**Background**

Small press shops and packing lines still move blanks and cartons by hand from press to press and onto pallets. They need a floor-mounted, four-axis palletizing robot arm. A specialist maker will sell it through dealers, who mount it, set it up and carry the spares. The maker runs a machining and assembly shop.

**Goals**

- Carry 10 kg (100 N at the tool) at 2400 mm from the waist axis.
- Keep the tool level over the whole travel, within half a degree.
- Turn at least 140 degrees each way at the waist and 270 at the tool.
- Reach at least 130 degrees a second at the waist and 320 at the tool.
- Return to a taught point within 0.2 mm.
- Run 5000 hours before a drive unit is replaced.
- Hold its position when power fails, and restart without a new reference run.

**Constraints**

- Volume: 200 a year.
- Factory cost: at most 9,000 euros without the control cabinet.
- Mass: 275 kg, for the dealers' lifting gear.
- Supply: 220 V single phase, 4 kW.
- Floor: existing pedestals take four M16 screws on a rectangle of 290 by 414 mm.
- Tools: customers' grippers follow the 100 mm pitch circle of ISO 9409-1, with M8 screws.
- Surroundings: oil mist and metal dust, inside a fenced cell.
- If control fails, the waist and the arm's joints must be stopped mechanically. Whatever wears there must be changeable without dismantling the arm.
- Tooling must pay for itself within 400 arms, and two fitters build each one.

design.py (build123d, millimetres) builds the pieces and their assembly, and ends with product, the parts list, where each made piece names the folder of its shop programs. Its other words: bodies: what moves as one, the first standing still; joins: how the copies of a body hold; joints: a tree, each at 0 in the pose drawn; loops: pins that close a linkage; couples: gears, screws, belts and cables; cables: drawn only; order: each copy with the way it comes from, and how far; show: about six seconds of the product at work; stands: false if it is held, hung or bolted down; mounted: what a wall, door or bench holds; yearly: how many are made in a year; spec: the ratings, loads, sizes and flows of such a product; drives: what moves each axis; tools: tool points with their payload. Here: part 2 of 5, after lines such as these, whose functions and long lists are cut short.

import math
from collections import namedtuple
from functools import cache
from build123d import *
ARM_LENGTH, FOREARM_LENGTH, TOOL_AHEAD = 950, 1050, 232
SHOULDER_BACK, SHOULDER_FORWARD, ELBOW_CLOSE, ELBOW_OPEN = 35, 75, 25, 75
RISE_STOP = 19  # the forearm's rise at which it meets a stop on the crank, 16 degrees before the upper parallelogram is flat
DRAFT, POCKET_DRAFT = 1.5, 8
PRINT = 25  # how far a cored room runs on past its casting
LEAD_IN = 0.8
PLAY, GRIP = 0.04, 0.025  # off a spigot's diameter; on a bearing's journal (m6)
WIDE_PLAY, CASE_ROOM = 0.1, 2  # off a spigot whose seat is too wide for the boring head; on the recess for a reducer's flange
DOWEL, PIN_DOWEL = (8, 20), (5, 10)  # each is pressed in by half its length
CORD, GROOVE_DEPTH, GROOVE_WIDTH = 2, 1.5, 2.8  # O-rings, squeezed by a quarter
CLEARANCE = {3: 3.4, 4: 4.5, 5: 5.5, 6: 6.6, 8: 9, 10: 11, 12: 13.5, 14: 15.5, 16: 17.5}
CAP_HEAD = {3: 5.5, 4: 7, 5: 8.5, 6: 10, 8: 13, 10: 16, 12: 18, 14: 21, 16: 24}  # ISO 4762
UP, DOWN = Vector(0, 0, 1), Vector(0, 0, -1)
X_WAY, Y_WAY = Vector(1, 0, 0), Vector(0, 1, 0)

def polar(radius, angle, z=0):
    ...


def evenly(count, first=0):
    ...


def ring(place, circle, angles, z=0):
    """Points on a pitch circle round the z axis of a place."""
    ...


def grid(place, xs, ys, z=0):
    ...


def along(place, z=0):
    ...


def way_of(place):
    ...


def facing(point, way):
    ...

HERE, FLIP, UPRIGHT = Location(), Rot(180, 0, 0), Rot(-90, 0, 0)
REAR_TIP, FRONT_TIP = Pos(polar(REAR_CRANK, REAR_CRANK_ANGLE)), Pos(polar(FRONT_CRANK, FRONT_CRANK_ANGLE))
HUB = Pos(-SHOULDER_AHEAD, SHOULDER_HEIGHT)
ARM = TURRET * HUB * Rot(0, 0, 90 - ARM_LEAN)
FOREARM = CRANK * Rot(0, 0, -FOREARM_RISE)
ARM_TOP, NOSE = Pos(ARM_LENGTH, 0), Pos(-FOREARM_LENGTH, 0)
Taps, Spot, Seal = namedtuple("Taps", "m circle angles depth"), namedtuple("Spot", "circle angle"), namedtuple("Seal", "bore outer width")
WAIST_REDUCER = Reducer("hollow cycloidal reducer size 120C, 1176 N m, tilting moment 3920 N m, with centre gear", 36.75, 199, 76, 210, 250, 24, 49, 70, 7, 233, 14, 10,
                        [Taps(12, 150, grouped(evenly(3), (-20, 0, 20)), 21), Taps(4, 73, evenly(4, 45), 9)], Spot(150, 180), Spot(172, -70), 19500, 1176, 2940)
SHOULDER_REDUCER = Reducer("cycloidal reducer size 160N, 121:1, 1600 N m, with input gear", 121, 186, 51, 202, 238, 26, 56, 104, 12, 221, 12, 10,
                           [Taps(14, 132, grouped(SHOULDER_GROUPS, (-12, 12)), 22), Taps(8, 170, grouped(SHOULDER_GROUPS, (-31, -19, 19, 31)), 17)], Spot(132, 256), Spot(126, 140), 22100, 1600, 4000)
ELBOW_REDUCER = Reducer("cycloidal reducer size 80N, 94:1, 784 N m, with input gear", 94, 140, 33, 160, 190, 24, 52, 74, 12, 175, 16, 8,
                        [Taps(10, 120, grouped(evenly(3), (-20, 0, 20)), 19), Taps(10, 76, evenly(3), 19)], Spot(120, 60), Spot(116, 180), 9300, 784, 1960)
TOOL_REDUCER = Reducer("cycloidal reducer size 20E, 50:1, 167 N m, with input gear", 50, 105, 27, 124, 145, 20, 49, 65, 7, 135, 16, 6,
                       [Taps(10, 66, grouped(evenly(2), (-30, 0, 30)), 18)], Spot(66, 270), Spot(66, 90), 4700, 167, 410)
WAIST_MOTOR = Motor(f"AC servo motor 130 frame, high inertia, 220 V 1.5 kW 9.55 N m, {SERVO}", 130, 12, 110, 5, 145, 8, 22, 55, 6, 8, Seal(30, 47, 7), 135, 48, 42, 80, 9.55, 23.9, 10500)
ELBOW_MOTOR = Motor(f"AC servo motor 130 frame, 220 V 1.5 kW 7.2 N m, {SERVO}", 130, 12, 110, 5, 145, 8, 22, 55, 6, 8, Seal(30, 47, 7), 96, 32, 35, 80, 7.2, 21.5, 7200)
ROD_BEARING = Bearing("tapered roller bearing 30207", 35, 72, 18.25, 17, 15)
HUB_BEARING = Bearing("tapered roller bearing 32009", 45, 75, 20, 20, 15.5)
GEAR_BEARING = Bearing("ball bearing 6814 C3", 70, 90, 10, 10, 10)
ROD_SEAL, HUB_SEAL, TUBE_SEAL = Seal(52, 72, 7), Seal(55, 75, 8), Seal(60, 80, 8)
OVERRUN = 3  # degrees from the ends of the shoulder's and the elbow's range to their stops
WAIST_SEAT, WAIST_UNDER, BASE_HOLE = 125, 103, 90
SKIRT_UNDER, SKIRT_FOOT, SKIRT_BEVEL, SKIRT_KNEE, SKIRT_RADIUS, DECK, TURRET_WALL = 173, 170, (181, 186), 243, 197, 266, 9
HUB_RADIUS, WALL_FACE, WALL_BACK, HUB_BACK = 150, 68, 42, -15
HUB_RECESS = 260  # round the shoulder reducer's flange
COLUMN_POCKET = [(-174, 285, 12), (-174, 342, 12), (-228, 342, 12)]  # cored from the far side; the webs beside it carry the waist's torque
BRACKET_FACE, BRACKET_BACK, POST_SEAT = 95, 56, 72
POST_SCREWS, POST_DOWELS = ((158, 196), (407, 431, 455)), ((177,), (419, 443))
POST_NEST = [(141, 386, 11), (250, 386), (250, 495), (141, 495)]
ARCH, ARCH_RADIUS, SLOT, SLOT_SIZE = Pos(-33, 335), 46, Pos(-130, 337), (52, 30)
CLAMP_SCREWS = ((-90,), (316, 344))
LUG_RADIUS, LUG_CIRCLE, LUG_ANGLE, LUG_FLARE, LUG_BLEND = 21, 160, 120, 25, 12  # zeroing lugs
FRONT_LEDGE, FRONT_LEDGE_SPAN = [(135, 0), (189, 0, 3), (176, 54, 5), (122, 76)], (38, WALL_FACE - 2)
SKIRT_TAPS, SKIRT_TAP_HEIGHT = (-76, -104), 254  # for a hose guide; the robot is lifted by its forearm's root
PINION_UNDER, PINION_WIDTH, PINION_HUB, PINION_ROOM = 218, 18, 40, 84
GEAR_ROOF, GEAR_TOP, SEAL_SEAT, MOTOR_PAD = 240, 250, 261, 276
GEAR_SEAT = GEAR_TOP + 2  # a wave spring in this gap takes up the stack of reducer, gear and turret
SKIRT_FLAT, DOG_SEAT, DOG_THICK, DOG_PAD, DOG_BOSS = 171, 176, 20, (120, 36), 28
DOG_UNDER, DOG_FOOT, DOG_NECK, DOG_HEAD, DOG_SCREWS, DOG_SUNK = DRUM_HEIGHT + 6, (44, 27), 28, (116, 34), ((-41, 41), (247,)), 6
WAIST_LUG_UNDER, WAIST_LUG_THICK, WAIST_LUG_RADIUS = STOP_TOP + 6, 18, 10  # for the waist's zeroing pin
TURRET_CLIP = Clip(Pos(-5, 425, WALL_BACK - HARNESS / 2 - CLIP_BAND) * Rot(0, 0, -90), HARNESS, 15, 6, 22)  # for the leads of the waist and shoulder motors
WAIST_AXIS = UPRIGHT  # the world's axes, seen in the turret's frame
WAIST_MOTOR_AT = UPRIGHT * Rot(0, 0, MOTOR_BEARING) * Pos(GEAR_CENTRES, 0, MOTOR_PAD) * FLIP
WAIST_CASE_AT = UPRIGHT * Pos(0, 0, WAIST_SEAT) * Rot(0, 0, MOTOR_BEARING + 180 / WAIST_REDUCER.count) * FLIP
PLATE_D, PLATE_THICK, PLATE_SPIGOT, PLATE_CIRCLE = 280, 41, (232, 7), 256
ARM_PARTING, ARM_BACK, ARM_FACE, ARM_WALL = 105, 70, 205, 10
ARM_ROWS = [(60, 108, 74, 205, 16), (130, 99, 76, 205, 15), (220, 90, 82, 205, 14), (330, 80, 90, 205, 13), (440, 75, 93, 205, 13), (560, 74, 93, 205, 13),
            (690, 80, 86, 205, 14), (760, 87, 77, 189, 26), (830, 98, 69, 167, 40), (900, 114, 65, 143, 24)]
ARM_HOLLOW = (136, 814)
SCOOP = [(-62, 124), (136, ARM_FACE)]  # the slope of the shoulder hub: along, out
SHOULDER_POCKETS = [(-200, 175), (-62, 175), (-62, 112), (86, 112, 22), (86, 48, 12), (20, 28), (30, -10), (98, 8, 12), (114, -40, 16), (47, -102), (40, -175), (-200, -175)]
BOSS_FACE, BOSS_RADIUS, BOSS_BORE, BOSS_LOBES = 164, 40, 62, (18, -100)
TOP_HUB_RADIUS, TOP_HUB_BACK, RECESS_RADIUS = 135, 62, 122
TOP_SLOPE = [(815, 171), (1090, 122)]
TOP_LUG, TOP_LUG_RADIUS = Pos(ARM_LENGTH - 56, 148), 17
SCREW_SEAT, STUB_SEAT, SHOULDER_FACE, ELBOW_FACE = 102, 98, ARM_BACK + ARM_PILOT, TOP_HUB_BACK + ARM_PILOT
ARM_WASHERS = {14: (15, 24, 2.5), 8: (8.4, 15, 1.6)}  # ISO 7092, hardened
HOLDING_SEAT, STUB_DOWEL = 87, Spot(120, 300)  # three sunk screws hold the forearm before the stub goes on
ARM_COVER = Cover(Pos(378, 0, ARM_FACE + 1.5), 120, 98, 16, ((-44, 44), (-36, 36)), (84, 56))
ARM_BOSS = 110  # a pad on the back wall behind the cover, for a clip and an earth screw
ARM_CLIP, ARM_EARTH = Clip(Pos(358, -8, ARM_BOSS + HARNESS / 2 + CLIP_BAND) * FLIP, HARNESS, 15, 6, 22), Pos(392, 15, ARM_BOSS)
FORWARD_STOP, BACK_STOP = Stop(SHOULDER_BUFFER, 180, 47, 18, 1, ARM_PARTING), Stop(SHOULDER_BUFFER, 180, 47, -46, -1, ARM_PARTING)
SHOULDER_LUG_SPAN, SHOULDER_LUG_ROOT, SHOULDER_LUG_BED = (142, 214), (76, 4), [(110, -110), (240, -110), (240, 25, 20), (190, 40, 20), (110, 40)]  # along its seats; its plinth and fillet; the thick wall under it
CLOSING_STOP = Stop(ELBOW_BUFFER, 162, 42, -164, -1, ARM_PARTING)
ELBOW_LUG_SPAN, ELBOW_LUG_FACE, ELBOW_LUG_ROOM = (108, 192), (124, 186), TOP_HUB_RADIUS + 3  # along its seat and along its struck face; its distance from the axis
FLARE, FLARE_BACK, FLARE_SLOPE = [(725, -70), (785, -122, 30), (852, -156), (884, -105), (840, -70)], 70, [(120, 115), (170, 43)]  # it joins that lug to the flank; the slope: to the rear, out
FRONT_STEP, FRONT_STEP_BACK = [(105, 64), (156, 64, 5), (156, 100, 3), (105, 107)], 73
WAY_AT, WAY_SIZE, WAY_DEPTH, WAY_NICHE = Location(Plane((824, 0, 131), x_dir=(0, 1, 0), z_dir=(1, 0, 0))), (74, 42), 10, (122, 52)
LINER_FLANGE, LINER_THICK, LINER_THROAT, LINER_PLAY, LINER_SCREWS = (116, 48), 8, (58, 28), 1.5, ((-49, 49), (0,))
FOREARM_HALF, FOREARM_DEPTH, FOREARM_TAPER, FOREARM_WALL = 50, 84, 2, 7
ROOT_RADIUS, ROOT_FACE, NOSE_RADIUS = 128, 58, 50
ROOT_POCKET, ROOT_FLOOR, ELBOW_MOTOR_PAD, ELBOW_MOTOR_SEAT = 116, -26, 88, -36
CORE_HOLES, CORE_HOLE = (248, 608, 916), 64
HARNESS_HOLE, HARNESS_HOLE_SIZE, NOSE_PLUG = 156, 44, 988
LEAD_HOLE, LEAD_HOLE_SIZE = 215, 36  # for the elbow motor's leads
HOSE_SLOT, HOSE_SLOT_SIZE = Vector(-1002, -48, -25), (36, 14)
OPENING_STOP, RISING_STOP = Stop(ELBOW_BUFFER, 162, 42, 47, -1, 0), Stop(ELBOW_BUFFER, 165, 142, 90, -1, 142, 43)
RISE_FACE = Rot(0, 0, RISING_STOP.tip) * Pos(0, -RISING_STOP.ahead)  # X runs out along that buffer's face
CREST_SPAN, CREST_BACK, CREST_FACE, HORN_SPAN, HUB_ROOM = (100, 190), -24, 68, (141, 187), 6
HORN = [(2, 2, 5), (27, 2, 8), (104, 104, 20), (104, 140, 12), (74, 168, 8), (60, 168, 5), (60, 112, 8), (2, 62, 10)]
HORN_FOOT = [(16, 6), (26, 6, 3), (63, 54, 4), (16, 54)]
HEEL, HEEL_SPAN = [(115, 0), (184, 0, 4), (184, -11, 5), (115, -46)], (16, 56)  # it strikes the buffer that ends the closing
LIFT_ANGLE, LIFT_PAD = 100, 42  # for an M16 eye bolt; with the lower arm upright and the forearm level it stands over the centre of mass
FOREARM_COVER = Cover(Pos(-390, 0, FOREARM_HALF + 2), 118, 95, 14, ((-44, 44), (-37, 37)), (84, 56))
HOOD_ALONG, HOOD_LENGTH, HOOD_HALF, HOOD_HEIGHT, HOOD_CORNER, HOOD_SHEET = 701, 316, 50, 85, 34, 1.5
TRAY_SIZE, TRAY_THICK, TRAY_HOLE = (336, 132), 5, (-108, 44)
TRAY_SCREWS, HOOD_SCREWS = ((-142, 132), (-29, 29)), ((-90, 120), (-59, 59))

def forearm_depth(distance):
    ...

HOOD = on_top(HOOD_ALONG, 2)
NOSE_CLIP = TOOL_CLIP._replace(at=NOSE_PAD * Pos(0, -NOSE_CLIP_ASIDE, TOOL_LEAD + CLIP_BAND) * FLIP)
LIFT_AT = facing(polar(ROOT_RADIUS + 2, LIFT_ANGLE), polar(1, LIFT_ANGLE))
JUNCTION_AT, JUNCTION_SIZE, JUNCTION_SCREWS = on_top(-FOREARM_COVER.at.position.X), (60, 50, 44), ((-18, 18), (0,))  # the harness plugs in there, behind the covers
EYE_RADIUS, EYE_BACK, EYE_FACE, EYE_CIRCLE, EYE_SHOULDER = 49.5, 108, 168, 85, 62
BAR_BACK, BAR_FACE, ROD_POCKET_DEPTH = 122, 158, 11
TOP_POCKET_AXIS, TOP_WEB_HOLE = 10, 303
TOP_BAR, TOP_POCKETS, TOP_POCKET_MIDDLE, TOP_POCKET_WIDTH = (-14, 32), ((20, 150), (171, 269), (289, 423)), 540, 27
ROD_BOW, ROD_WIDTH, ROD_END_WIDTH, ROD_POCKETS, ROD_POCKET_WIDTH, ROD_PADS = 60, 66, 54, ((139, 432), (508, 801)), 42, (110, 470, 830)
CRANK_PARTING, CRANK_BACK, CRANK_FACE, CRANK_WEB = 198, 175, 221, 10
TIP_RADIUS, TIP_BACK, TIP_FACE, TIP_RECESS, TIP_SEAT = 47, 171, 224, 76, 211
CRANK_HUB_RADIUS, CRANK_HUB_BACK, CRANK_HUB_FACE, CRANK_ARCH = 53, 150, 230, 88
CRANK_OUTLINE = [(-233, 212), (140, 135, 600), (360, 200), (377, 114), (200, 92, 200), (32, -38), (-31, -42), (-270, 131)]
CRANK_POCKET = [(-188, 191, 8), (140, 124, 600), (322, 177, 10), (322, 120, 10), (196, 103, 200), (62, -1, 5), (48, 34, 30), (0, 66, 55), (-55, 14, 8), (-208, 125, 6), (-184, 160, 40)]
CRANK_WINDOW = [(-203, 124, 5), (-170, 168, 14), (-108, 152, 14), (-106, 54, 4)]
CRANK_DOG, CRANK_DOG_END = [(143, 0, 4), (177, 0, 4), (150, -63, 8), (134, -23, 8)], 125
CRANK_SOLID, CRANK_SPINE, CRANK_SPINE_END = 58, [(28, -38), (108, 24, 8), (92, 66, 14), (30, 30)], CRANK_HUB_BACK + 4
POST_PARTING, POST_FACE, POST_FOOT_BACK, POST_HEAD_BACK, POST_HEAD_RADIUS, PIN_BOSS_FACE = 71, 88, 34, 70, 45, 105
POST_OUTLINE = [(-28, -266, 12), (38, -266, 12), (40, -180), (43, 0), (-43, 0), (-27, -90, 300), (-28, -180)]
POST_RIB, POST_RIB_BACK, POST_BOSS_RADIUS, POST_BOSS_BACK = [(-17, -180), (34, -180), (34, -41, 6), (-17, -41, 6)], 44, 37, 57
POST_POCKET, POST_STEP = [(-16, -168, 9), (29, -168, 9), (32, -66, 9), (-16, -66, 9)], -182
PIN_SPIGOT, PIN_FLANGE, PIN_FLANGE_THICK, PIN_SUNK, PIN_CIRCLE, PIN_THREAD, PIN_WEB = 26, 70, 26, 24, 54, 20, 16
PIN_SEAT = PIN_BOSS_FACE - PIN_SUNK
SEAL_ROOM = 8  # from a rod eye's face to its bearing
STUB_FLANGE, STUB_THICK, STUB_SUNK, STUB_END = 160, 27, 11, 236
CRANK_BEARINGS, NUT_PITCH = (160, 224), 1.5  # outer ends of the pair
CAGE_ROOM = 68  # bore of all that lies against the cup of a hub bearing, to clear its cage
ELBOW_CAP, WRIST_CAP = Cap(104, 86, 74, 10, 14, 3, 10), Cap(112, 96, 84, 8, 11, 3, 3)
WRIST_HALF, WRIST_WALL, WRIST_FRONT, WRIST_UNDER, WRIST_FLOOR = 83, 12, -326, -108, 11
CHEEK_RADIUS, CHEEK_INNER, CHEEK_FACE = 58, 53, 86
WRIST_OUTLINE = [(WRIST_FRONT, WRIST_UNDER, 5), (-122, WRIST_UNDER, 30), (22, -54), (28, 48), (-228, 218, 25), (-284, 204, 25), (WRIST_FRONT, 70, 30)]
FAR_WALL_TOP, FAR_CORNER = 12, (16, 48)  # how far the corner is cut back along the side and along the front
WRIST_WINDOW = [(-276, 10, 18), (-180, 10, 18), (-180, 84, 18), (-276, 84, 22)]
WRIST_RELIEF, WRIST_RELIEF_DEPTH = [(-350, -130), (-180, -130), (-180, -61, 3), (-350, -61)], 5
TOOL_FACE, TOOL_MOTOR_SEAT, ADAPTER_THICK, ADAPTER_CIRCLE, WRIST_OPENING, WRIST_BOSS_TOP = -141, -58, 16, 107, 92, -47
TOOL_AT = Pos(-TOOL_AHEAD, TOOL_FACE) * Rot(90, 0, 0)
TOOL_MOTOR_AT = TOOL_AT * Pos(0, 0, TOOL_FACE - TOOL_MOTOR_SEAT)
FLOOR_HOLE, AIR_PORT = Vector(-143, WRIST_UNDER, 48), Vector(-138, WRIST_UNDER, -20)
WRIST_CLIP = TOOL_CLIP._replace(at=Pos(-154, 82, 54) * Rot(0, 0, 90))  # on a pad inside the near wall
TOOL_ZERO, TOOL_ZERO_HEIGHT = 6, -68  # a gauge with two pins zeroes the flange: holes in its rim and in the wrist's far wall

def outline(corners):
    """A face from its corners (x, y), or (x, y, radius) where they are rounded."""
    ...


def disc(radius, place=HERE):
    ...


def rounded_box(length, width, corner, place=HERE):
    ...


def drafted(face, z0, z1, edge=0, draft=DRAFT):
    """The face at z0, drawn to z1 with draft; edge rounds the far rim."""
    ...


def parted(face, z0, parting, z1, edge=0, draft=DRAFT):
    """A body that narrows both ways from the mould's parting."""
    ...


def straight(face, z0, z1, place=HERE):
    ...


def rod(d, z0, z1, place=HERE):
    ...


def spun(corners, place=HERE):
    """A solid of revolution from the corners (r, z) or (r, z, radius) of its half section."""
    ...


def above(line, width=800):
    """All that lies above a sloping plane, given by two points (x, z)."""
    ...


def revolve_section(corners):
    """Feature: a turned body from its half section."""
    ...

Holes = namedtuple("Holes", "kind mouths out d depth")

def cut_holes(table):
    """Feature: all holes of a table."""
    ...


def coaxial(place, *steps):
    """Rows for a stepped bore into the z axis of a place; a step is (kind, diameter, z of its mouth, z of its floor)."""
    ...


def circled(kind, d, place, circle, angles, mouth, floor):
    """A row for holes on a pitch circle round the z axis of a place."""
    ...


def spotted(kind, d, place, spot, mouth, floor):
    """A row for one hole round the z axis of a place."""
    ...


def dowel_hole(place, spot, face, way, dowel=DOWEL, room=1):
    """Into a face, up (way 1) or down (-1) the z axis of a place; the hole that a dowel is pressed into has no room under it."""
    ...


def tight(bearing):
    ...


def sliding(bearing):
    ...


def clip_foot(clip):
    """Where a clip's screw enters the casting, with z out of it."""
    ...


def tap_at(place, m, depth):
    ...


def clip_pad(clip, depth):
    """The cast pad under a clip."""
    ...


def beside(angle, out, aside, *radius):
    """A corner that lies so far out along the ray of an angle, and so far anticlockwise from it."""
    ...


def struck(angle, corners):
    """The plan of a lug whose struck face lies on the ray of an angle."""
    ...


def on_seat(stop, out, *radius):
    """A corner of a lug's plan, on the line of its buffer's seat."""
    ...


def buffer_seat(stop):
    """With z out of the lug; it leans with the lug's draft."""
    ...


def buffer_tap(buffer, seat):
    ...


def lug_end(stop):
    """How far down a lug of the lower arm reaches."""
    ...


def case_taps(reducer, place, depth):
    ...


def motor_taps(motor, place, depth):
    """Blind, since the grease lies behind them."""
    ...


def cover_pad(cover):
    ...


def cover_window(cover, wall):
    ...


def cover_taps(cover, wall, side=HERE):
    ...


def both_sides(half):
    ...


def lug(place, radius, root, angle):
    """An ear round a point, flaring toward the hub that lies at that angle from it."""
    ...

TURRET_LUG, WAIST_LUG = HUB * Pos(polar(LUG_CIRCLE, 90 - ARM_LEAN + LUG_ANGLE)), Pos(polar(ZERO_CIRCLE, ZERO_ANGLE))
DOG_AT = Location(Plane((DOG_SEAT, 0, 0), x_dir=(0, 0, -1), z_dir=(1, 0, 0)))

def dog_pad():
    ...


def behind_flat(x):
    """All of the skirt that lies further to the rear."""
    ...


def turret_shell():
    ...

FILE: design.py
@cache
def turret_rooms():
    seat, roof = WAIST_SEAT + WAIST_REDUCER.seat, DECK - TURRET_WALL + 1
    with BuildPart() as skirt:
        add(spun([(0, SKIRT_UNDER - PRINT), (SKIRT_FOOT - TURRET_WALL, SKIRT_UNDER - PRINT), (SKIRT_FOOT - TURRET_WALL, SKIRT_UNDER + 3), (SKIRT_BEVEL[0] - TURRET_WALL, SKIRT_BEVEL[1] + 4),
                  (SKIRT_RADIUS - TURRET_WALL, SKIRT_KNEE), (SKIRT_RADIUS - TURRET_WALL, roof, 6), (110, roof, 6), (110, seat + 44, 10), (130, seat + 30, 10), (130, seat),
                  (99, seat), (99, roof - 1, 8), (57, roof - 1, 6), (55, GEAR_ROOF), (0, GEAR_ROOF)], WAIST_AXIS))
        add(rod(172, 0, MOTOR_PAD - GEAR_TOP, WAIST_MOTOR_AT), mode=Mode.SUBTRACT)
        add(rod(PINION_ROOM, 0, MOTOR_PAD - 196, WAIST_MOTOR_AT).cut(rod(198, 0, GEAR_TOP + 5, WAIST_AXIS)), mode=Mode.SUBTRACT)
        add(rod(64, -PRINT, MOTOR_PAD - 205, WAIST_MOTOR_AT))
        for angle in SKIRT_TAPS:
            add(rod(30, SKIRT_RADIUS - 36, SKIRT_RADIUS, facing(along(WAIST_AXIS, SKIRT_TAP_HEIGHT), skirt_way(angle))), mode=Mode.SUBTRACT)
        add(straight(rounded_box(40, 30, 5, Pos(7 - SKIRT_RADIUS, DECK - 4)), -42, 42), mode=Mode.SUBTRACT)  # behind the notch
        add(behind_flat(SKIRT_FLAT - TURRET_WALL + 1), mode=Mode.SUBTRACT)
        add(straight(dog_pad(), -DOG_BOSS, 0, DOG_AT), mode=Mode.SUBTRACT)
    with BuildPart() as notch:
        add(straight(outline([(-SKIRT_RADIUS - 10, DECK - 11), (-179, DECK - 11), (-179, DECK + 2), (-SKIRT_RADIUS - 10, DECK + 2)]), -34, 34))
    with BuildPart() as column:
        add(drafted(outline(COLUMN_POCKET), HUB_BACK - PRINT, WALL_FACE - 14, 4, 0.5))
    return Compound([*skirt.solids(), *notch.solids(), *column.solids(), straight(rounded_box(*SLOT_SIZE, 14, SLOT), HUB_BACK - PRINT, WALL_FACE + PRINT)])


def skirt_way(angle):
    return (WAIST_AXIS * Pos(polar(1, angle))).position


SHOULDER_AT = HUB * Pos(0, 0, SHOULDER_FACE)
SHOULDER_SEAT = SHOULDER_FACE - SHOULDER_REDUCER.seat
PLATE_ANGLES = evenly(6, 15)
WAIST_PLUG = (WAIST_AXIS * Pos(polar(80, 128, DECK + 4))).position
DECK_HOLES = ring(WAIST_AXIS, 296, (-62, -118, 100, 138), DECK + 3)  # drains, by which the casting is also held down
TURRET_HOLES = [
    *coaxial(WAIST_AXIS, ("seat", WAIST_REDUCER.spigot, WAIST_SEAT + WAIST_REDUCER.seat, WAIST_SEAT + WAIST_REDUCER.length + 3), ("seat", sliding(GEAR_BEARING), GEAR_ROOF, GEAR_SEAT),
             ("seat", TUBE_SEAL.outer, GEAR_SEAT, SEAL_SEAT), ("recess", TUBE_SEAL.bore + 4, SEAL_SEAT, DECK + 6)),
    case_taps(WAIST_REDUCER, WAIST_CASE_AT, 19),
    *coaxial(WAIST_MOTOR_AT, ("seat", WAIST_MOTOR.spigot, 0, WAIST_MOTOR.pilot + 1)),
    motor_taps(WAIST_MOTOR, WAIST_MOTOR_AT, 16),
    Holes("tap through", [WAIST_PLUG], Y_WAY, 10, 17),
    Holes("through", DECK_HOLES, Y_WAY, 7, 16),
    *coaxial(HUB, ("recess", HUB_RECESS, WALL_FACE, SHOULDER_SEAT), ("seat", SHOULDER_REDUCER.spigot, SHOULDER_SEAT, HUB_BACK),
             ("seat", PLATE_SPIGOT[0], HUB_BACK, HUB_BACK + PLATE_SPIGOT[1] + 0.5)),
    case_taps(SHOULDER_REDUCER, SHOULDER_AT, 17),
    circled("tap", 8, HUB, PLATE_CIRCLE, PLATE_ANGLES, HUB_BACK, HUB_BACK + 18),
    Holes("ream", [along(TURRET_LUG, FRONT_LEDGE_SPAN[1])], UP, 12, 14),
    Holes("tap through", grid(HERE, *POST_SCREWS, BRACKET_FACE - 4), UP, 8, BRACKET_FACE - 4 - POST_SEAT),
    Holes("ream", grid(HERE, *POST_DOWELS, POST_SEAT), DOWN, 8, 11),
    Holes("tap", grid(HERE, *CLAMP_SCREWS, WALL_FACE - 2), UP, 6, 12),
    *[Holes("tap", [along(WAIST_AXIS, SKIRT_TAP_HEIGHT) + skirt_way(angle) * SKIRT_RADIUS], skirt_way(angle), 12, 20) for angle in SKIRT_TAPS],
    Holes("through", [along(WAIST_AXIS, 196) + skirt_way(185) * 188], skirt_way(185), 4, TURRET_WALL + 8),  # it vents the dry skirt
    Holes("tap through", grid(DOG_AT, *DOG_SCREWS), X_WAY, 14, DOG_BOSS),
    Holes("ream through", [along(WAIST_AXIS * WAIST_LUG, WAIST_LUG_UNDER)], -Y_WAY, 8, WAIST_LUG_THICK),
    tap_at(clip_foot(TURRET_CLIP), TURRET_CLIP.screw, 12),
]


def make_turret():
    with BuildPart() as turret:
        add(turret_shell())
        add(turret_rooms(), mode=Mode.SUBTRACT)
        add(straight(outline(POST_NEST), WALL_BACK - 5, POST_SEAT), mode=Mode.SUBTRACT)
        cut_holes(TURRET_HOLES)
    return turret.part


# ================================================================ lower arm
def between(rows, x):
    """The row at x, on curves through the given rows that never overshoot them."""
    rates = [[(v - u) / (b[0] - a[0]) for u, v in zip(a, b)] for a, b in zip(rows, rows[1:])]
    slopes = [rates[0], *([2 * p * q / (p + q) if p * q > 0 else 0 for p, q in zip(a, b)] for a, b in zip(rates, rates[1:])), rates[-1]]
    k = max(i for i in range(len(rows) - 1) if rows[i][0] <= x)
    h = rows[k + 1][0] - rows[k][0]
    t = (x - rows[k][0]) / h
    return [(1 + 2 * t) * (1 - t) ** 2 * a + t * (1 - t) ** 2 * h * p + t * t * (3 - 2 * t) * b + t * t * (t - 1) * h * q for a, b, p, q in zip(rows[k], rows[k + 1], slopes[k], slopes[k + 1])]


def arm_loft(x0, x1, count, wall=0):
    sections, lean = [], math.tan(math.radians(DRAFT))
    for k in range(count):
        x, half, back, face, bevel = between(ARM_ROWS, x0 + (x1 - x0) * k / (count - 1))
        half, back, face, bevel = half - wall, back + wall, face - wall, bevel - 0.5 * wall
        side = half - lean * (face - bevel - ARM_PARTING)
        waist = [] if wall else [(half, ARM_PARTING)]
        right = [(half - lean * (ARM_PARTING - back), back, 7), *waist, (side, face - bevel, 8), (side - bevel, face, 8)]
        sections.append(outline(right + [(-c[0], *c[1:]) for c in reversed(right)]).outer_wire().moved(Location(Plane.YZ.offset(x))))
    return Solid.make_loft(sections)


def pear():
    with BuildSketch(mode=Mode.PRIVATE) as plan:
        Circle(BOSS_RADIUS + 2)
        for angle in BOSS_LOBES:
            add(outline([(20, -35), (70, 0, 14), (20, 35)]).moved(Rot(0, 0, angle)))
    return plan.face()


ARM_STOPS = [(HERE, FORWARD_STOP), (HERE, BACK_STOP), (ARM_TOP, CLOSING_STOP)]
ELBOW_LUG_ANGLE = OPENING_STOP.tip - 90 - ELBOW_OPEN - OVERRUN


def blended(ear, hub, radius):
    """The plan of a hub with an ear that is blended into it."""
    with BuildSketch(mode=Mode.PRIVATE) as plan:
        add(disc(radius - 0.3, hub))
        add(ear)
        fillet([v for v in plan.vertices() if (Vector(v) - hub.position).length < radius and ear.distance_to(v) < 0.01], LUG_BLEND)
    return plan.face()


def shoulder_lug():
    (near, far), (plinth, radius) = SHOULDER_LUG_SPAN, SHOULDER_LUG_ROOT
    plan = outline([on_seat(FORWARD_STOP, near, 10), on_seat(FORWARD_STOP, far, 8), on_seat(BACK_STOP, far, 8), on_seat(BACK_STOP, near, 10)])
    with BuildPart(mode=Mode.PRIVATE) as ear:
        add(drafted(Face(plan.outer_wire().offset_2d(radius + 2)), ARM_PARTING, plinth))
        add(drafted(plan, ARM_PARTING, lug_end(FORWARD_STOP), 2))
        fillet(ear.edges(Select.NEW).filter_by_position(Axis.Z, plinth - 1, plinth + 1), radius)
    return ear.part


def elbow_lug():
    (near, far), (inner, outer) = ELBOW_LUG_SPAN, ELBOW_LUG_FACE
    plan = [on_seat(CLOSING_STOP, near, 5), on_seat(CLOSING_STOP, far, 6), beside(ELBOW_LUG_ANGLE, outer, 0, 6), beside(ELBOW_LUG_ANGLE, inner, 0, 5)]
    with BuildPart(mode=Mode.PRIVATE) as ear:
        add(drafted(outline(plan), ARM_PARTING, lug_end(CLOSING_STOP), 2).moved(ARM_TOP))
        add(drafted(disc(ELBOW_LUG_ROOM, ARM_TOP), TOP_HUB_BACK + 2, 0, draft=-DRAFT), mode=Mode.SUBTRACT)
        add(drafted(outline(FLARE), ARM_PARTING, FLARE_BACK))
        add(above(FLARE_SLOPE).moved(ARM_TOP * Rot(0, 0, -90)), mode=Mode.SUBTRACT)
    return ear.part


@cache
def arm_shell():
    with BuildPart() as top_hub:
        add(parted(disc(TOP_HUB_RADIUS, ARM_TOP), TOP_HUB_BACK, ARM_PARTING, ARM_FACE))
        add(above(TOP_SLOPE), mode=Mode.SUBTRACT)
        fillet(top_hub.faces().sort_by(Axis.Z)[-1].edges(), 5)
    with BuildPart() as arm:
        add(parted(disc(HUB_RADIUS), ARM_BACK, ARM_PARTING, ARM_FACE - 12))
        add(arm_loft(ARM_ROWS[0][0], ARM_ROWS[-1][0], 22))
        add(above(SCOOP), mode=Mode.SUBTRACT)
        add(drafted(outline(SHOULDER_POCKETS), ARM_FACE + 1, ARM_PARTING, 0, 1), mode=Mode.SUBTRACT)
        add(drafted(pear(), ARM_PARTING - 5, BOSS_FACE, 2))
        add(top_hub.part)
        add(drafted(disc(RECESS_RADIUS + 2, ARM_TOP), ARM_FACE - 20, ARM_PARTING, 8, 4), mode=Mode.SUBTRACT)
        add(drafted(blended(lug(Pos(polar(LUG_CIRCLE, LUG_ANGLE)), LUG_RADIUS, 18, LUG_ANGLE + 180), HERE, HUB_RADIUS), ARM_PARTING, ARM_BACK + 1))
        add(drafted(blended(lug(TOP_LUG, TOP_LUG_RADIUS, 32, -69), ARM_TOP, TOP_HUB_RADIUS), ARM_PARTING, TOP_HUB_BACK + 2))
        add(cover_pad(ARM_COVER))
        add(shoulder_lug())
        add(elbow_lug())
        add(drafted(outline(FRONT_STEP), ARM_PARTING, FRONT_STEP_BACK))
    return arm.part


@cache
def arm_rooms():
    with BuildPart() as room:
        add(arm_loft(*ARM_HOLLOW, 18, ARM_WALL))
        add(cover_window(ARM_COVER, ARM_WALL))
        add(straight(rounded_box(40, 56, 12, Pos(60, 142)), 70, 150, Location(Plane.YZ)))  # harness ways
        add(straight(rounded_box(*WAY_SIZE, WAY_SIZE[1] / 2 - 1), -WAY_DEPTH - 20, 0, WAY_AT))
        add(straight(rounded_box(*WAY_NICHE, 8), 0, PRINT, WAY_AT))
        add(straight(rounded_box(*ARM_COVER.window, 18, ARM_COVER.at), ARM_BACK, ARM_BOSS), mode=Mode.SUBTRACT)
        add(straight(outline(SHOULDER_LUG_BED), ARM_BACK, ARM_PARTING + 1), mode=Mode.SUBTRACT)
    return room.part


ELBOW_SCREWS, HOLDING_SCREWS = ELBOW_REDUCER.taps

ARM_HOLES = [
    *coaxial(HERE, ("seat", SHOULDER_REDUCER.output, ARM_BACK, SHOULDER_FACE), ("recess", BOSS_BORE, BOSS_FACE, BOSS_FACE - 36)),
    circled("spot", 18, HERE, 72, BOSS_LOBES, BOSS_FACE + 5, BOSS_FACE - 12),
    *[row for t in SHOULDER_REDUCER.taps for row in (circled("spot", ARM_WASHERS[t.m][1] + 1, HERE, t.circle, t.angles, ARM_PARTING, SCREW_SEAT),
                                                     circled("through", CLEARANCE[t.m], HERE, t.circle, t.angles, SHOULDER_FACE, SCREW_SEAT))],
    spotted("tap through", 10, HERE, SHOULDER_REDUCER.way, SHOULDER_FACE, ARM_PARTING),
    dowel_hole(HERE, SHOULDER_REDUCER.dowel, SHOULDER_FACE, 1),
    *coaxial(ARM_TOP, ("seat", ELBOW_REDUCER.output, TOP_HUB_BACK, ELBOW_FACE), ("seat", STUB_FLANGE, ARM_PARTING, STUB_SEAT)),
    circled("through", CLEARANCE[10], ARM_TOP, ELBOW_SCREWS.circle, ELBOW_SCREWS.angles, STUB_SEAT, ELBOW_FACE),
    circled("spot", CAP_HEAD[10] + 2, ARM_TOP, HOLDING_SCREWS.circle, HOLDING_SCREWS.angles, STUB_SEAT, HOLDING_SEAT),
    circled("through", CLEARANCE[10], ARM_TOP, HOLDING_SCREWS.circle, HOLDING_SCREWS.angles, HOLDING_SEAT, ELBOW_FACE),
    spotted("tap through", 10, ARM_TOP, ELBOW_REDUCER.way, STUB_SEAT, ELBOW_FACE),
    dowel_hole(ARM_TOP, ELBOW_REDUCER.dowel, ELBOW_FACE, 1),
    dowel_hole(ARM_TOP, STUB_DOWEL, STUB_SEAT, -1, room=0),
    cover_taps(ARM_COVER, ARM_WALL),
]
ARM_LUG_HOLES = [Holes("ream through", [polar(LUG_CIRCLE, LUG_ANGLE, ARM_BACK)], DOWN, 12, ARM_PARTING - ARM_BACK), Holes("ream through", [along(TOP_LUG, ARM_PARTING)], UP, 10, ARM_PARTING - TOP_HUB_BACK)]
ARM_JIG_HOLES = [tap_at(clip_foot(ARM_CLIP), ARM_CLIP.screw, 11), tap_at(ARM_EARTH, 6, 11), Holes("tap through", grid(WAY_AT, *LINER_SCREWS), X_WAY, 5, WAY_DEPTH),
                 *(buffer_tap(stop.buffer, hub * buffer_seat(stop)) for hub, stop in ARM_STOPS)]


def make_lower_arm():
    with BuildPart() as arm:
        add(arm_shell())
        add(arm_rooms(), mode=Mode.SUBTRACT)
        cut_holes(ARM_HOLES + ARM_LUG_HOLES + ARM_JIG_HOLES)
    return arm.part


# ================================================================ forearm
def forearm_side(x0, x1, inset=0):
    return outline(both_sides([(-x0, inset - forearm_depth(x0)), (-x1, inset - forearm_depth(x1))]))


def through_wall(distance, side, d):
    """A cored hole through the forearm's top (side 1) or bottom (-1) wall."""
    return rod(d, -FOREARM_WALL - 6, PRINT, facing((-distance, side * forearm_depth(distance), 0), Y_WAY * side))


FOREARM_STOPS = [OPENING_STOP, RISING_STOP]
HEEL_ANGLE, HORN_SIDE = CLOSING_STOP.tip + 90 - ELBOW_CLOSE - OVERRUN, RISE_FACE * Location(Plane.YZ)


def horn():
    (near, far), (inner, outer) = CREST_SPAN, HORN_SPAN
    crest = [on_seat(OPENING_STOP, near), on_seat(OPENING_STOP, far, 6), beside(RISING_STOP.tip, outer + 4, -32, 8), beside(RISING_STOP.tip, near, 4)]
    with BuildPart(mode=Mode.PRIVATE) as lugs:
        add(straight(outline(HORN), inner, outer, HORN_SIDE))
        fillet(lugs.faces().filter_by(Plane(HORN_SIDE)).edges(), 3)
        add(straight(outline(HORN_FOOT), near, inner + 5, HORN_SIDE))
        add(parted(outline(crest), CREST_BACK, 0, CREST_FACE, 2).cut(drafted(disc(TOP_HUB_RADIUS + HUB_ROOM), CREST_FACE, TOP_HUB_BACK - HUB_ROOM, 5)))
    return lugs.part


@cache
def forearm_shell():
    with BuildSketch() as side:
        Circle(ROOT_RADIUS)
        add(forearm_side(0, FOREARM_LENGTH))
        fillet([v for v in side.vertices() if -ROOT_RADIUS < v.X < 0], 25)
    with BuildPart() as forearm:
        add(parted(side.face(), -FOREARM_HALF, 0, FOREARM_HALF, 5))
        add(parted(disc(NOSE_RADIUS, NOSE), -FOREARM_HALF - 1, 0, FOREARM_HALF + 1))
        add(drafted(disc(ROOT_RADIUS - 7), FOREARM_HALF - 5, ROOT_FACE))
        add(drafted(disc(ROOT_POCKET), -FOREARM_HALF - 1, ROOT_FLOOR, 6, POCKET_DRAFT), mode=Mode.SUBTRACT)
        add(drafted(disc(ELBOW_MOTOR_PAD), ROOT_FLOOR + 3, ELBOW_MOTOR_SEAT))
        for side in (HERE, FLIP):
            add(cover_pad(FOREARM_COVER).moved(side))
        add(straight(rounded_box(HOOD_LENGTH - 6, 2 * FOREARM_HALF - 22, 10), -6, 0, HOOD))
        add(drafted(struck(HEEL_ANGLE, HEEL), *HEEL_SPAN, 2))
        add(horn())
        add(clip_pad(NOSE_CLIP, 12))
        add(rod(LIFT_PAD, -8, 0, LIFT_AT))
    return forearm.part


@cache
def forearm_rooms():
    inner = FOREARM_HALF - FOREARM_WALL
    with BuildSketch() as side:
        add(forearm_side(60, FOREARM_LENGTH - 10, FOREARM_WALL + 1))
        add(disc(ROOT_POCKET + FOREARM_WALL), mode=Mode.SUBTRACT)
        add(disc(NOSE_RADIUS - 7, NOSE), mode=Mode.SUBTRACT)
    with BuildPart() as room:
        add(straight(side.faces().sort_by(SortBy.AREA)[-1], -inner, inner))
        fillet(room.edges().filter_by(lambda e: e.length > 500), 4)
        for distance in CORE_HOLES:
            add(through_wall(distance, -1, CORE_HOLE))
        add(through_wall(HARNESS_HOLE, 1, HARNESS_HOLE_SIZE))
        add(straight(rounded_box(*HOSE_SLOT_SIZE, 6.5), -PRINT, 14, Pos(HOSE_SLOT) * UPRIGHT))
        add(rod(TRAY_HOLE[1] + 6, -20, PRINT, HOOD * Pos(TRAY_HOLE[0], 0)))
        for side in (HERE, FLIP):
            add(cover_window(FOREARM_COVER, FOREARM_WALL).moved(side))
        add(rod(LEAD_HOLE_SIZE, 5 - inner, -FOREARM_HALF - PRINT, Pos(-LEAD_HOLE, 0)))
        add(rod(28, FOREARM_HALF - 22, FOREARM_HALF, Pos(ELBOW_ZERO.X, ELBOW_ZERO.Y)), mode=Mode.SUBTRACT)
    return room.part


ELBOW_ZERO = along(FOREARM.inverse() * ARM * TOP_LUG, FOREARM_HALF)  # behind the lower arm's lug, for the zeroing pin
ELBOW_AT = Pos(0, 0, ELBOW_FACE)
ELBOW_MOTOR_AT = Pos(0, 0, ELBOW_MOTOR_SEAT)
ELBOW_SEAT, ELBOW_FLOOR = ELBOW_FACE - ELBOW_REDUCER.seat, ELBOW_FACE - ELBOW_REDUCER.length - 2
ELBOW_DRAIN = polar(73, -90, ELBOW_MOTOR_SEAT)
SET_SCREW, NOSE_DRAIN = Vector(-FOREARM_LENGTH, -NOSE_RADIUS, 0), Vector(-NOSE_PLUG, -forearm_depth(NOSE_PLUG) - 0.5, 0)
FOREARM_HOLES = [
    *coaxial(HERE, ("recess", ELBOW_REDUCER.flange + CASE_ROOM, ROOT_FACE, ELBOW_SEAT), ("seat", ELBOW_REDUCER.spigot, ELBOW_SEAT, ELBOW_FLOOR), ("seat", ELBOW_MOTOR.spigot, ELBOW_MOTOR_SEAT, ELBOW_FLOOR)),
    case_taps(ELBOW_REDUCER, ELBOW_AT, 19),
    motor_taps(ELBOW_MOTOR, ELBOW_MOTOR_AT, 15),
    Holes("tap through", [ELBOW_DRAIN], DOWN, 10, ELBOW_FLOOR - ELBOW_DRAIN.Z),
    *coaxial(NOSE, ("seat", HUB_BEARING.bore + GRIP + PLAY, FOREARM_HALF + 1, -FOREARM_HALF - 1)),
    *[cover_taps(FOREARM_COVER, FOREARM_WALL, side) for side in (HERE, FLIP)],
    Holes("tap through", grid(HOOD, *TRAY_SCREWS), way_of(HOOD), 5, FOREARM_WALL + 6),
    Holes("tap through", [SET_SCREW], -Y_WAY, 10, NOSE_RADIUS - 18),
    Holes("tap through", [NOSE_DRAIN], -Y_WAY, 10, FOREARM_WALL + 3),
    Holes("ream", [ELBOW_ZERO], UP, 10, 14),
    *[buffer_tap(stop.buffer, buffer_seat(stop)) for stop in FOREARM_STOPS],
    tap_at(clip_foot(NOSE_CLIP), NOSE_CLIP.screw, 11),
    tap_at(LIFT_AT, 16, 27),
    Holes("through", grid(JUNCTION_AT, *JUNCTION_SCREWS), way_of(JUNCTION_AT), CLEARANCE[5], FOREARM_WALL + 1),
]


def make_forearm():
    with BuildPart() as forearm:
        add(forearm_shell())
        add(forearm_rooms(), mode=Mode.SUBTRACT)
        cut_holes(FOREARM_HOLES)
    return forearm.part


# ================================================================ wrist housing
def far_corner(inset=0):
    """The wedge that is taken off the wrist's far front edge."""
    side, front = FAR_CORNER
    x, z = WRIST_FRONT + inset, -WRIST_HALF
    return straight(outline([(x - side, z + 2 * front), (x + 2 * side, z - front), (x - 60, z - front), (x - 60, z + 2 * front)]), -FAR_WALL_TOP - 60 * (not inset), 200, Location(Plane.XZ))


@cache
def wrist_shell():
    with BuildPart() as wrist:
        add(parted(outline(WRIST_OUTLINE), -WRIST_HALF, 0, WRIST_HALF, 2.5))
        add(parted(disc(CHEEK_RADIUS + 2), -CHEEK_FACE, 0, CHEEK_FACE))
        add(drafted(disc(POST_HEAD_RADIUS - 2, FRONT_TIP), WRIST_HALF - 5, PIN_BOSS_FACE))
        add(drafted(outline(WRIST_RELIEF), WRIST_HALF + 1, WRIST_HALF - WRIST_RELIEF_DEPTH, 0, POCKET_DRAFT), mode=Mode.SUBTRACT)
        add(drafted(outline(WRIST_RELIEF), -WRIST_HALF - 1, WRIST_RELIEF_DEPTH - WRIST_HALF, 0, POCKET_DRAFT), mode=Mode.SUBTRACT)
        add(far_corner(), mode=Mode.SUBTRACT)
        add(drafted(outline(WRIST_WINDOW), WRIST_HALF + 1, WRIST_HALF - WRIST_WALL - 4, 0, 3), mode=Mode.SUBTRACT)
    return wrist.part


@cache
def wrist_rooms():
    inner, front, floor = WRIST_HALF - WRIST_WALL, WRIST_FRONT + 13, WRIST_UNDER + WRIST_FLOOR + 2
    sky = [(85, 75), (-225, 245), (-300, 232), (WRIST_FRONT - PRINT, 70)]
    with BuildPart() as room:
        add(straight(outline([(front, floor, 6), (-126, floor), (-110, WRIST_UNDER - PRINT), (85, -75), *sky[:3], (front, 170)]), -inner, inner))
        add(far_corner(WRIST_WALL), mode=Mode.SUBTRACT)
        add(straight(outline([(WRIST_FRONT - PRINT, FAR_WALL_TOP), (-136, FAR_WALL_TOP, 30), (-102, 55, 30), (-30, 75), *sky]), -WRIST_HALF - PRINT, 5 - inner))
        gusset = [(inner, FAR_WALL_TOP), (-inner + 8, 70), (-inner, 70), (-inner, 240), (inner, 240)]
        add(straight(outline(gusset), WRIST_FRONT - PRINT, front + 25, Location(Plane((0, 0, 0), x_dir=(0, 0, -1), z_dir=(1, 0, 0)))))
        for side in (1, -1):
            add(rod(2 * CHEEK_RADIUS - 8, side * CHEEK_INNER, side * (WRIST_HALF - 4)), mode=Mode.SUBTRACT)
        add(rod(164, TOOL_FACE - WRIST_UNDER - 5, TOOL_FACE - WRIST_BOSS_TOP, TOOL_AT), mode=Mode.SUBTRACT)
        add(clip_pad(WRIST_CLIP, WRIST_WALL), mode=Mode.SUBTRACT)
    return room.part


PIN_CLOCK = Spot(PIN_CIRCLE, 30)


def pin_holes(place, boss_face, back):
    """The seat of a rod pin in a boss, its six screws and its dowel; the boss faces up the z axis of the place."""
    seat = boss_face - PIN_SUNK
    return [*coaxial(place, ("seat", PIN_FLANGE + 0.4, boss_face, seat), ("seat", PIN_SPIGOT, seat, back)), circled("through", CLEARANCE[8], place, PIN_CIRCLE, evenly(6), seat, back),
            dowel_hole(place, PIN_CLOCK, seat, -1, PIN_DOWEL)]


def cap_taps(cap, place, face, angles):
    return circled("tap", 5, place, cap.circle, angles, face, face - 14)


TOOL_SEAT_Z = -TOOL_REDUCER.seat
ADAPTER_ANGLES = evenly(4)
WRIST_HOLES = [
    *coaxial(TOOL_AT, ("recess", TOOL_REDUCER.flange + 1, TOOL_FACE - WRIST_UNDER, TOOL_SEAT_Z), ("seat", TOOL_REDUCER.spigot, TOOL_SEAT_Z, TOOL_FACE - TOOL_MOTOR_SEAT),
             ("recess", WRIST_OPENING, TOOL_FACE - TOOL_MOTOR_SEAT, TOOL_FACE - WRIST_BOSS_TOP - 1)),
    case_taps(TOOL_REDUCER, TOOL_AT, 13),
    circled("through", CLEARANCE[5], TOOL_MOTOR_AT, ADAPTER_CIRCLE, ADAPTER_ANGLES, 0, TOOL_MOTOR_SEAT - WRIST_BOSS_TOP),
    *[row for side in (HERE, FLIP) for row in (*coaxial(side, ("seat", sliding(HUB_BEARING), CHEEK_FACE, CHEEK_INNER - 1)), cap_taps(WRIST_CAP, side, CHEEK_FACE, evenly(6)))],
    *pin_holes(FRONT_TIP, PIN_BOSS_FACE, POST_HEAD_BACK),
    circled("spot", CAP_HEAD[8] + 2, FRONT_TIP, PIN_CIRCLE, evenly(6), POST_HEAD_BACK, POST_HEAD_BACK + 2),
    Holes("ream", [Vector(-TOOL_AHEAD, TOOL_ZERO_HEIGHT, WRIST_RELIEF_DEPTH - WRIST_HALF)], DOWN, TOOL_ZERO, 8),
    tap_at(clip_foot(WRIST_CLIP), WRIST_CLIP.screw, 11),
    Holes("through", [FLOOR_HOLE], -Y_WAY, 24, WRIST_FLOOR + 3),
    Holes("tap through", [AIR_PORT], -Y_WAY, 12, WRIST_FLOOR + 3),
]


def make_wrist_housing():
    with BuildPart() as wrist:
        add(wrist_shell())
        add(wrist_rooms(), mode=Mode.SUBTRACT)
        cut_holes(WRIST_HOLES)
    return wrist.part


# ================================================================ crank, rods and post
@cache
def crank_shell():
    web = CRANK_WEB / 2
    with BuildSketch() as arch:
        Circle(CRANK_ARCH)
        add(offset(outline(CRANK_POCKET), -3.5, mode=Mode.PRIVATE), mode=Mode.INTERSECT)
    with BuildSketch() as back_pocket:
        add(outline(CRANK_POCKET))
        split(bisect_by=Plane.YZ.offset(CRANK_SOLID), keep=Keep.BOTTOM)
    with BuildPart() as crank:
        add(parted(outline(CRANK_OUTLINE), CRANK_BACK, CRANK_PARTING, CRANK_FACE, 2.5))
        add(drafted(outline(CRANK_POCKET), CRANK_FACE + 0.5, CRANK_PARTING + web, 0, POCKET_DRAFT), mode=Mode.SUBTRACT)
        add(drafted(back_pocket.face(), CRANK_BACK - 0.5, CRANK_PARTING - web, 0, POCKET_DRAFT), mode=Mode.SUBTRACT)
        for window in (outline(CRANK_WINDOW), arch.face()):
            add(straight(window, CRANK_BACK - 1, CRANK_FACE + 1), mode=Mode.SUBTRACT)
        for tip in (FRONT_TIP, REAR_TIP):
            add(parted(disc(TIP_RADIUS, tip), TIP_BACK, CRANK_PARTING, TIP_FACE))
        add(parted(disc(CRANK_HUB_RADIUS), CRANK_HUB_BACK, CRANK_PARTING, CRANK_HUB_FACE))
        add(drafted(outline(CRANK_DOG).moved(Rot(0, 0, -RISE_STOP) * RISE_FACE), CRANK_PARTING, CRANK_DOG_END, 2))
        add(drafted(outline(CRANK_SPINE), CRANK_PARTING, CRANK_SPINE_END, 3))
    return crank.part


CRANK_PINS = [(FRONT_TIP, 30), (REAR_TIP, 0)]
CRANK_PLUG = facing((0, -CRANK_HUB_RADIUS, sum(CRANK_BEARINGS) / 2), -Y_WAY)
CRANK_HOLES = [
    *[row for tip, turn in CRANK_PINS for row in (*pin_holes(tip * FLIP * Rot(0, 0, turn), -TIP_BACK, -TIP_SEAT), *coaxial(tip, ("seat", TIP_RECESS, TIP_FACE, TIP_SEAT)))],
    *coaxial(HERE, ("seat", tight(HUB_BEARING), CRANK_HUB_FACE, CRANK_BEARINGS[1] - HUB_BEARING.width), ("seat", tight(HUB_BEARING), CRANK_HUB_BACK, CRANK_BEARINGS[0] + HUB_BEARING.width),
             ("recess", CAGE_ROOM, CRANK_BEARINGS[1] - HUB_BEARING.width, CRANK_BEARINGS[0] + HUB_BEARING.width)),
    cap_taps(ELBOW_CAP, HERE, CRANK_HUB_FACE, evenly(6, 30)),
    *coaxial(CRANK_PLUG, ("tap through", 6, 0, CAGE_ROOM / 2 - CRANK_HUB_RADIUS - 1)),
]


def make_crank():
    with BuildPart() as crank:
        add(crank_shell())
        cut_holes(CRANK_HOLES)
    return crank.part


EYE_MIDDLE = (EYE_BACK + EYE_FACE) / 2


def eye_holes(place, grease_way, turn=0):
    """Two bearing seats with a shoulder between them, a grease hole, and six holes for a cap."""
    depth = SEAL_ROOM + ROD_BEARING.width
    return [*coaxial(place, ("seat", tight(ROD_BEARING), EYE_FACE, EYE_FACE - depth), ("seat", tight(ROD_BEARING), EYE_BACK, EYE_BACK + depth), ("recess", EYE_SHOULDER, EYE_FACE - depth, EYE_BACK + depth)),
            circled("tap", 5, place, EYE_CIRCLE, evenly(6, turn), EYE_FACE, EYE_FACE - 10),
            Holes("tap through", [along(place, EYE_MIDDLE) + grease_way * EYE_RADIUS], grease_way, 6, EYE_RADIUS - EYE_SHOULDER / 2 + 1)]


def rod_body(bar, ends):
    """Feature: a rod's bar, flaring into its two eyes."""
    with BuildSketch(mode=Mode.PRIVATE) as plan:
        add(bar)
        for end in ends:
            add(disc(EYE_RADIUS - 2, end))
        for corner in list(plan.vertices()):
            if min((Vector(corner) - end.position).length for end in ends) < EYE_RADIUS and ends[0].position.X + 5 < corner.X < ends[1].position.X - 5 and abs(corner.Y) > 1:
                fillet(plan.vertices().sort_by_distance(corner)[0], 70)
    add(parted(plan.face(), BAR_BACK, EYE_MIDDLE, BAR_FACE, 3))
    for end in ends:
        add(parted(disc(EYE_RADIUS, end), EYE_BACK, EYE_MIDDLE, EYE_FACE))


def rod_pocket(face):
    """Feature: a pocket in both sides of a rod."""
    add(drafted(face, BAR_FACE + 0.5, BAR_FACE - ROD_POCKET_DEPTH, 5, 12), mode=Mode.SUBTRACT)
    add(drafted(face, BAR_BACK - 0.5, BAR_BACK + ROD_POCKET_DEPTH, 5, 12), mode=Mode.SUBTRACT)


@cache
def top_rod_shell():
    low, high = TOP_BAR
    with BuildPart() as link:
        rod_body(outline([(0, low), (0, high), (-FOREARM_LENGTH, high), (-FOREARM_LENGTH, low)]), (NOSE, HERE))
        for near, far in TOP_POCKETS:
            for side in (1, -1):
                rod_pocket(rounded_box(far - near, TOP_POCKET_WIDTH, 12.5, Pos(-TOP_POCKET_MIDDLE + side * (near + far) / 2, TOP_POCKET_AXIS)))
    return link.part


TOP_ROD_WEB = BAR_FACE - ROD_POCKET_DEPTH
TOP_ROD_HOLES = [*eye_holes(NOSE, -Y_WAY), *eye_holes(HERE, -Y_WAY),  # the rear hole in the web is there to hold the casting down
                 Holes("through", grid(Pos(-TOP_POCKET_MIDDLE, TOP_POCKET_AXIS), (-TOP_WEB_HOLE, TOP_WEB_HOLE), (0,), TOP_ROD_WEB), UP, 8, TOP_ROD_WEB - BAR_BACK - ROD_POCKET_DEPTH)]


def make_top_rod():
    with BuildPart() as link:
        add(top_rod_shell())
        cut_holes(TOP_ROD_HOLES)
    return link.part


def bow(x):
    """The point of the rear rod's middle line at x."""
    radius = ((ARM_LENGTH / 2) ** 2 + ROD_BOW ** 2) / (2 * ROD_BOW)
    return Vector(x, radius - ROD_BOW - math.sqrt(radius ** 2 - (x - ARM_LENGTH / 2) ** 2))


def bowed_slot(x0, x1, width):
    x0, x1 = x0 + width / 2, x1 - width / 2
    with BuildSketch(mode=Mode.PRIVATE) as slot:
        SlotArc(Edge.make_three_point_arc(bow(x0), bow((x0 + x1) / 2), bow(x1)), width)
    return slot.face()


@cache
def rear_rod_shell():
    end, middle = Y_WAY * ROD_END_WIDTH / 2, Y_WAY * ROD_WIDTH / 2
    a, b, c = bow(0), bow(ARM_LENGTH / 2), bow(ARM_LENGTH)
    with BuildSketch() as bar:
        with BuildLine():
            ThreePointArc(a - end, b - middle, c - end)
            Line(c - end, c + end)
            ThreePointArc(c + end, b + middle, a + end)
            Line(a + end, a - end)
        make_face()
    pockets = [bowed_slot(*span, ROD_POCKET_WIDTH) for span in ROD_POCKETS]
    with BuildPart() as link:
        rod_body(bar.face(), (HERE, ARM_TOP))
        for pocket in pockets:
            rod_pocket(pocket)
        for x in ROD_PADS:
            add(drafted(rounded_box(42, 19, 9, Pos(bow(x)) * Rot(0, 0, math.degrees(math.atan(bow(x + 1).Y - bow(x).Y)))), BAR_FACE - 1, BAR_FACE + 3, 1, POCKET_DRAFT))
    return link.part


REAR_ROD_HOLES = [*eye_holes(HERE, -Y_WAY), *eye_holes(ARM_TOP, -Y_WAY), Holes("through", [bow(x) + UP * (BAR_FACE + 3) for x in ROD_PADS], UP, 5, BAR_FACE + 3 - BAR_BACK)]


def make_rear_rod():
    with BuildPart() as link:
        add(rear_rod_shell())
        cut_holes(REAR_ROD_HOLES)
    return link.part


@cache
def post_shell():
    with BuildPart() as post:
        add(parted(outline(POST_OUTLINE), POST_FOOT_BACK, POST_PARTING, POST_FACE, 2.5))
        back = [(POST_STEP, POST_FOOT_BACK - 1), (-52, POST_HEAD_BACK - 6), (-44, POST_HEAD_BACK + 0.5), (10, POST_HEAD_BACK + 0.5), (10, 0), (POST_STEP, 0)]
        add(straight(outline(back), -60, 60, Location(Plane.YZ)), mode=Mode.SUBTRACT)
        add(drafted(outline([(-60, -290), (70, -290), (70, POST_STEP), (-60, POST_STEP)]), POST_FACE + 1, POST_SEAT, 0, POCKET_DRAFT), mode=Mode.SUBTRACT)
        add(drafted(outline(POST_POCKET), POST_FACE + 0.5, POST_SEAT + 2, 4, POCKET_DRAFT), mode=Mode.SUBTRACT)
        add(parted(disc(POST_HEAD_RADIUS), POST_HEAD_BACK, POST_PARTING, PIN_BOSS_FACE))
        add(drafted(outline(POST_RIB), POST_PARTING, POST_RIB_BACK, 2))
        for plan in (disc(POST_BOSS_RADIUS), outline(POST_RIB).moved(Pos(0, POST_BOSS_RADIUS))):
            add(drafted(plan, POST_PARTING, POST_BOSS_BACK))
    return post.part

ON_POST = (HUB * REAR_TIP).inverse()
POST_HOLES = [
    *pin_holes(HERE, PIN_BOSS_FACE, POST_BOSS_BACK),
    Holes("through", grid(ON_POST, *POST_SCREWS, POST_SEAT), UP, CLEARANCE[8], POST_SEAT - POST_FOOT_BACK),
    Holes("ream", grid(ON_POST, *POST_DOWELS, POST_SEAT), UP, 8, 15),
]


def make_post():
    with BuildPart() as post:
        add(post_shell())
        cut_holes(POST_HOLES)
    return post.part


# ================================================================ turned pieces
# A section lists the corners (r, z) or (r, z, chamfer) of the half section; a groove is (diameter, from z, to z).
def turned(section, grooves=(), holes=()):
    with BuildPart() as piece:
        revolve_section(section)
        for d, z0, z1 in grooves:
            add(rod(400, z0, z1).cut(rod(d, z0, z1)), mode=Mode.SUBTRACT)
        cut_holes(holes)
    return piece.part


def o_ring_groove(d, z):
    return (d - 2 * GROOVE_DEPTH, z - GROOVE_WIDTH / 2, z + GROOVE_WIDTH / 2)


def spigot(d, play=PLAY):
    return (d - play) / 2


def journal(d):
    return (d + GRIP) / 2


PIN_EYE = EYE_BACK - PIN_SEAT
PIN_BEARINGS = (PIN_EYE + SEAL_ROOM, PIN_EYE + EYE_FACE - EYE_BACK - SEAL_ROOM)
COLLAR_BORE, COLLAR_THICK, PIN_END = 22, 9, 101
PIN_SECTION = [(0, -PIN_WEB), (spigot(PIN_SPIGOT), -PIN_WEB, LEAD_IN), (spigot(PIN_SPIGOT), 0), (PIN_FLANGE / 2, 0, LEAD_IN), (PIN_FLANGE / 2, PIN_FLANGE_THICK, 0.5),
               (ROD_SEAL.bore / 2, PIN_FLANGE_THICK), (ROD_SEAL.bore / 2, PIN_BEARINGS[0], LEAD_IN), (journal(ROD_BEARING.bore), PIN_BEARINGS[0]), (journal(ROD_BEARING.bore), PIN_BEARINGS[1] - 1, LEAD_IN),
               (spigot(COLLAR_BORE), PIN_BEARINGS[1] - 1), (spigot(COLLAR_BORE), PIN_BEARINGS[1] + 4), (PIN_THREAD / 2, PIN_BEARINGS[1] + 4), (PIN_THREAD / 2, PIN_END, 1.8), (0, PIN_END)]
PIN_GROOVES = [(16.6, PIN_BEARINGS[1] + 4, PIN_BEARINGS[1] + 8)]
PIN_HOLES = [circled("tap", 8, HERE, PIN_CIRCLE, evenly(6), 0, 19), dowel_hole(HERE, PIN_CLOCK, 0, 1, PIN_DOWEL, room=0)]
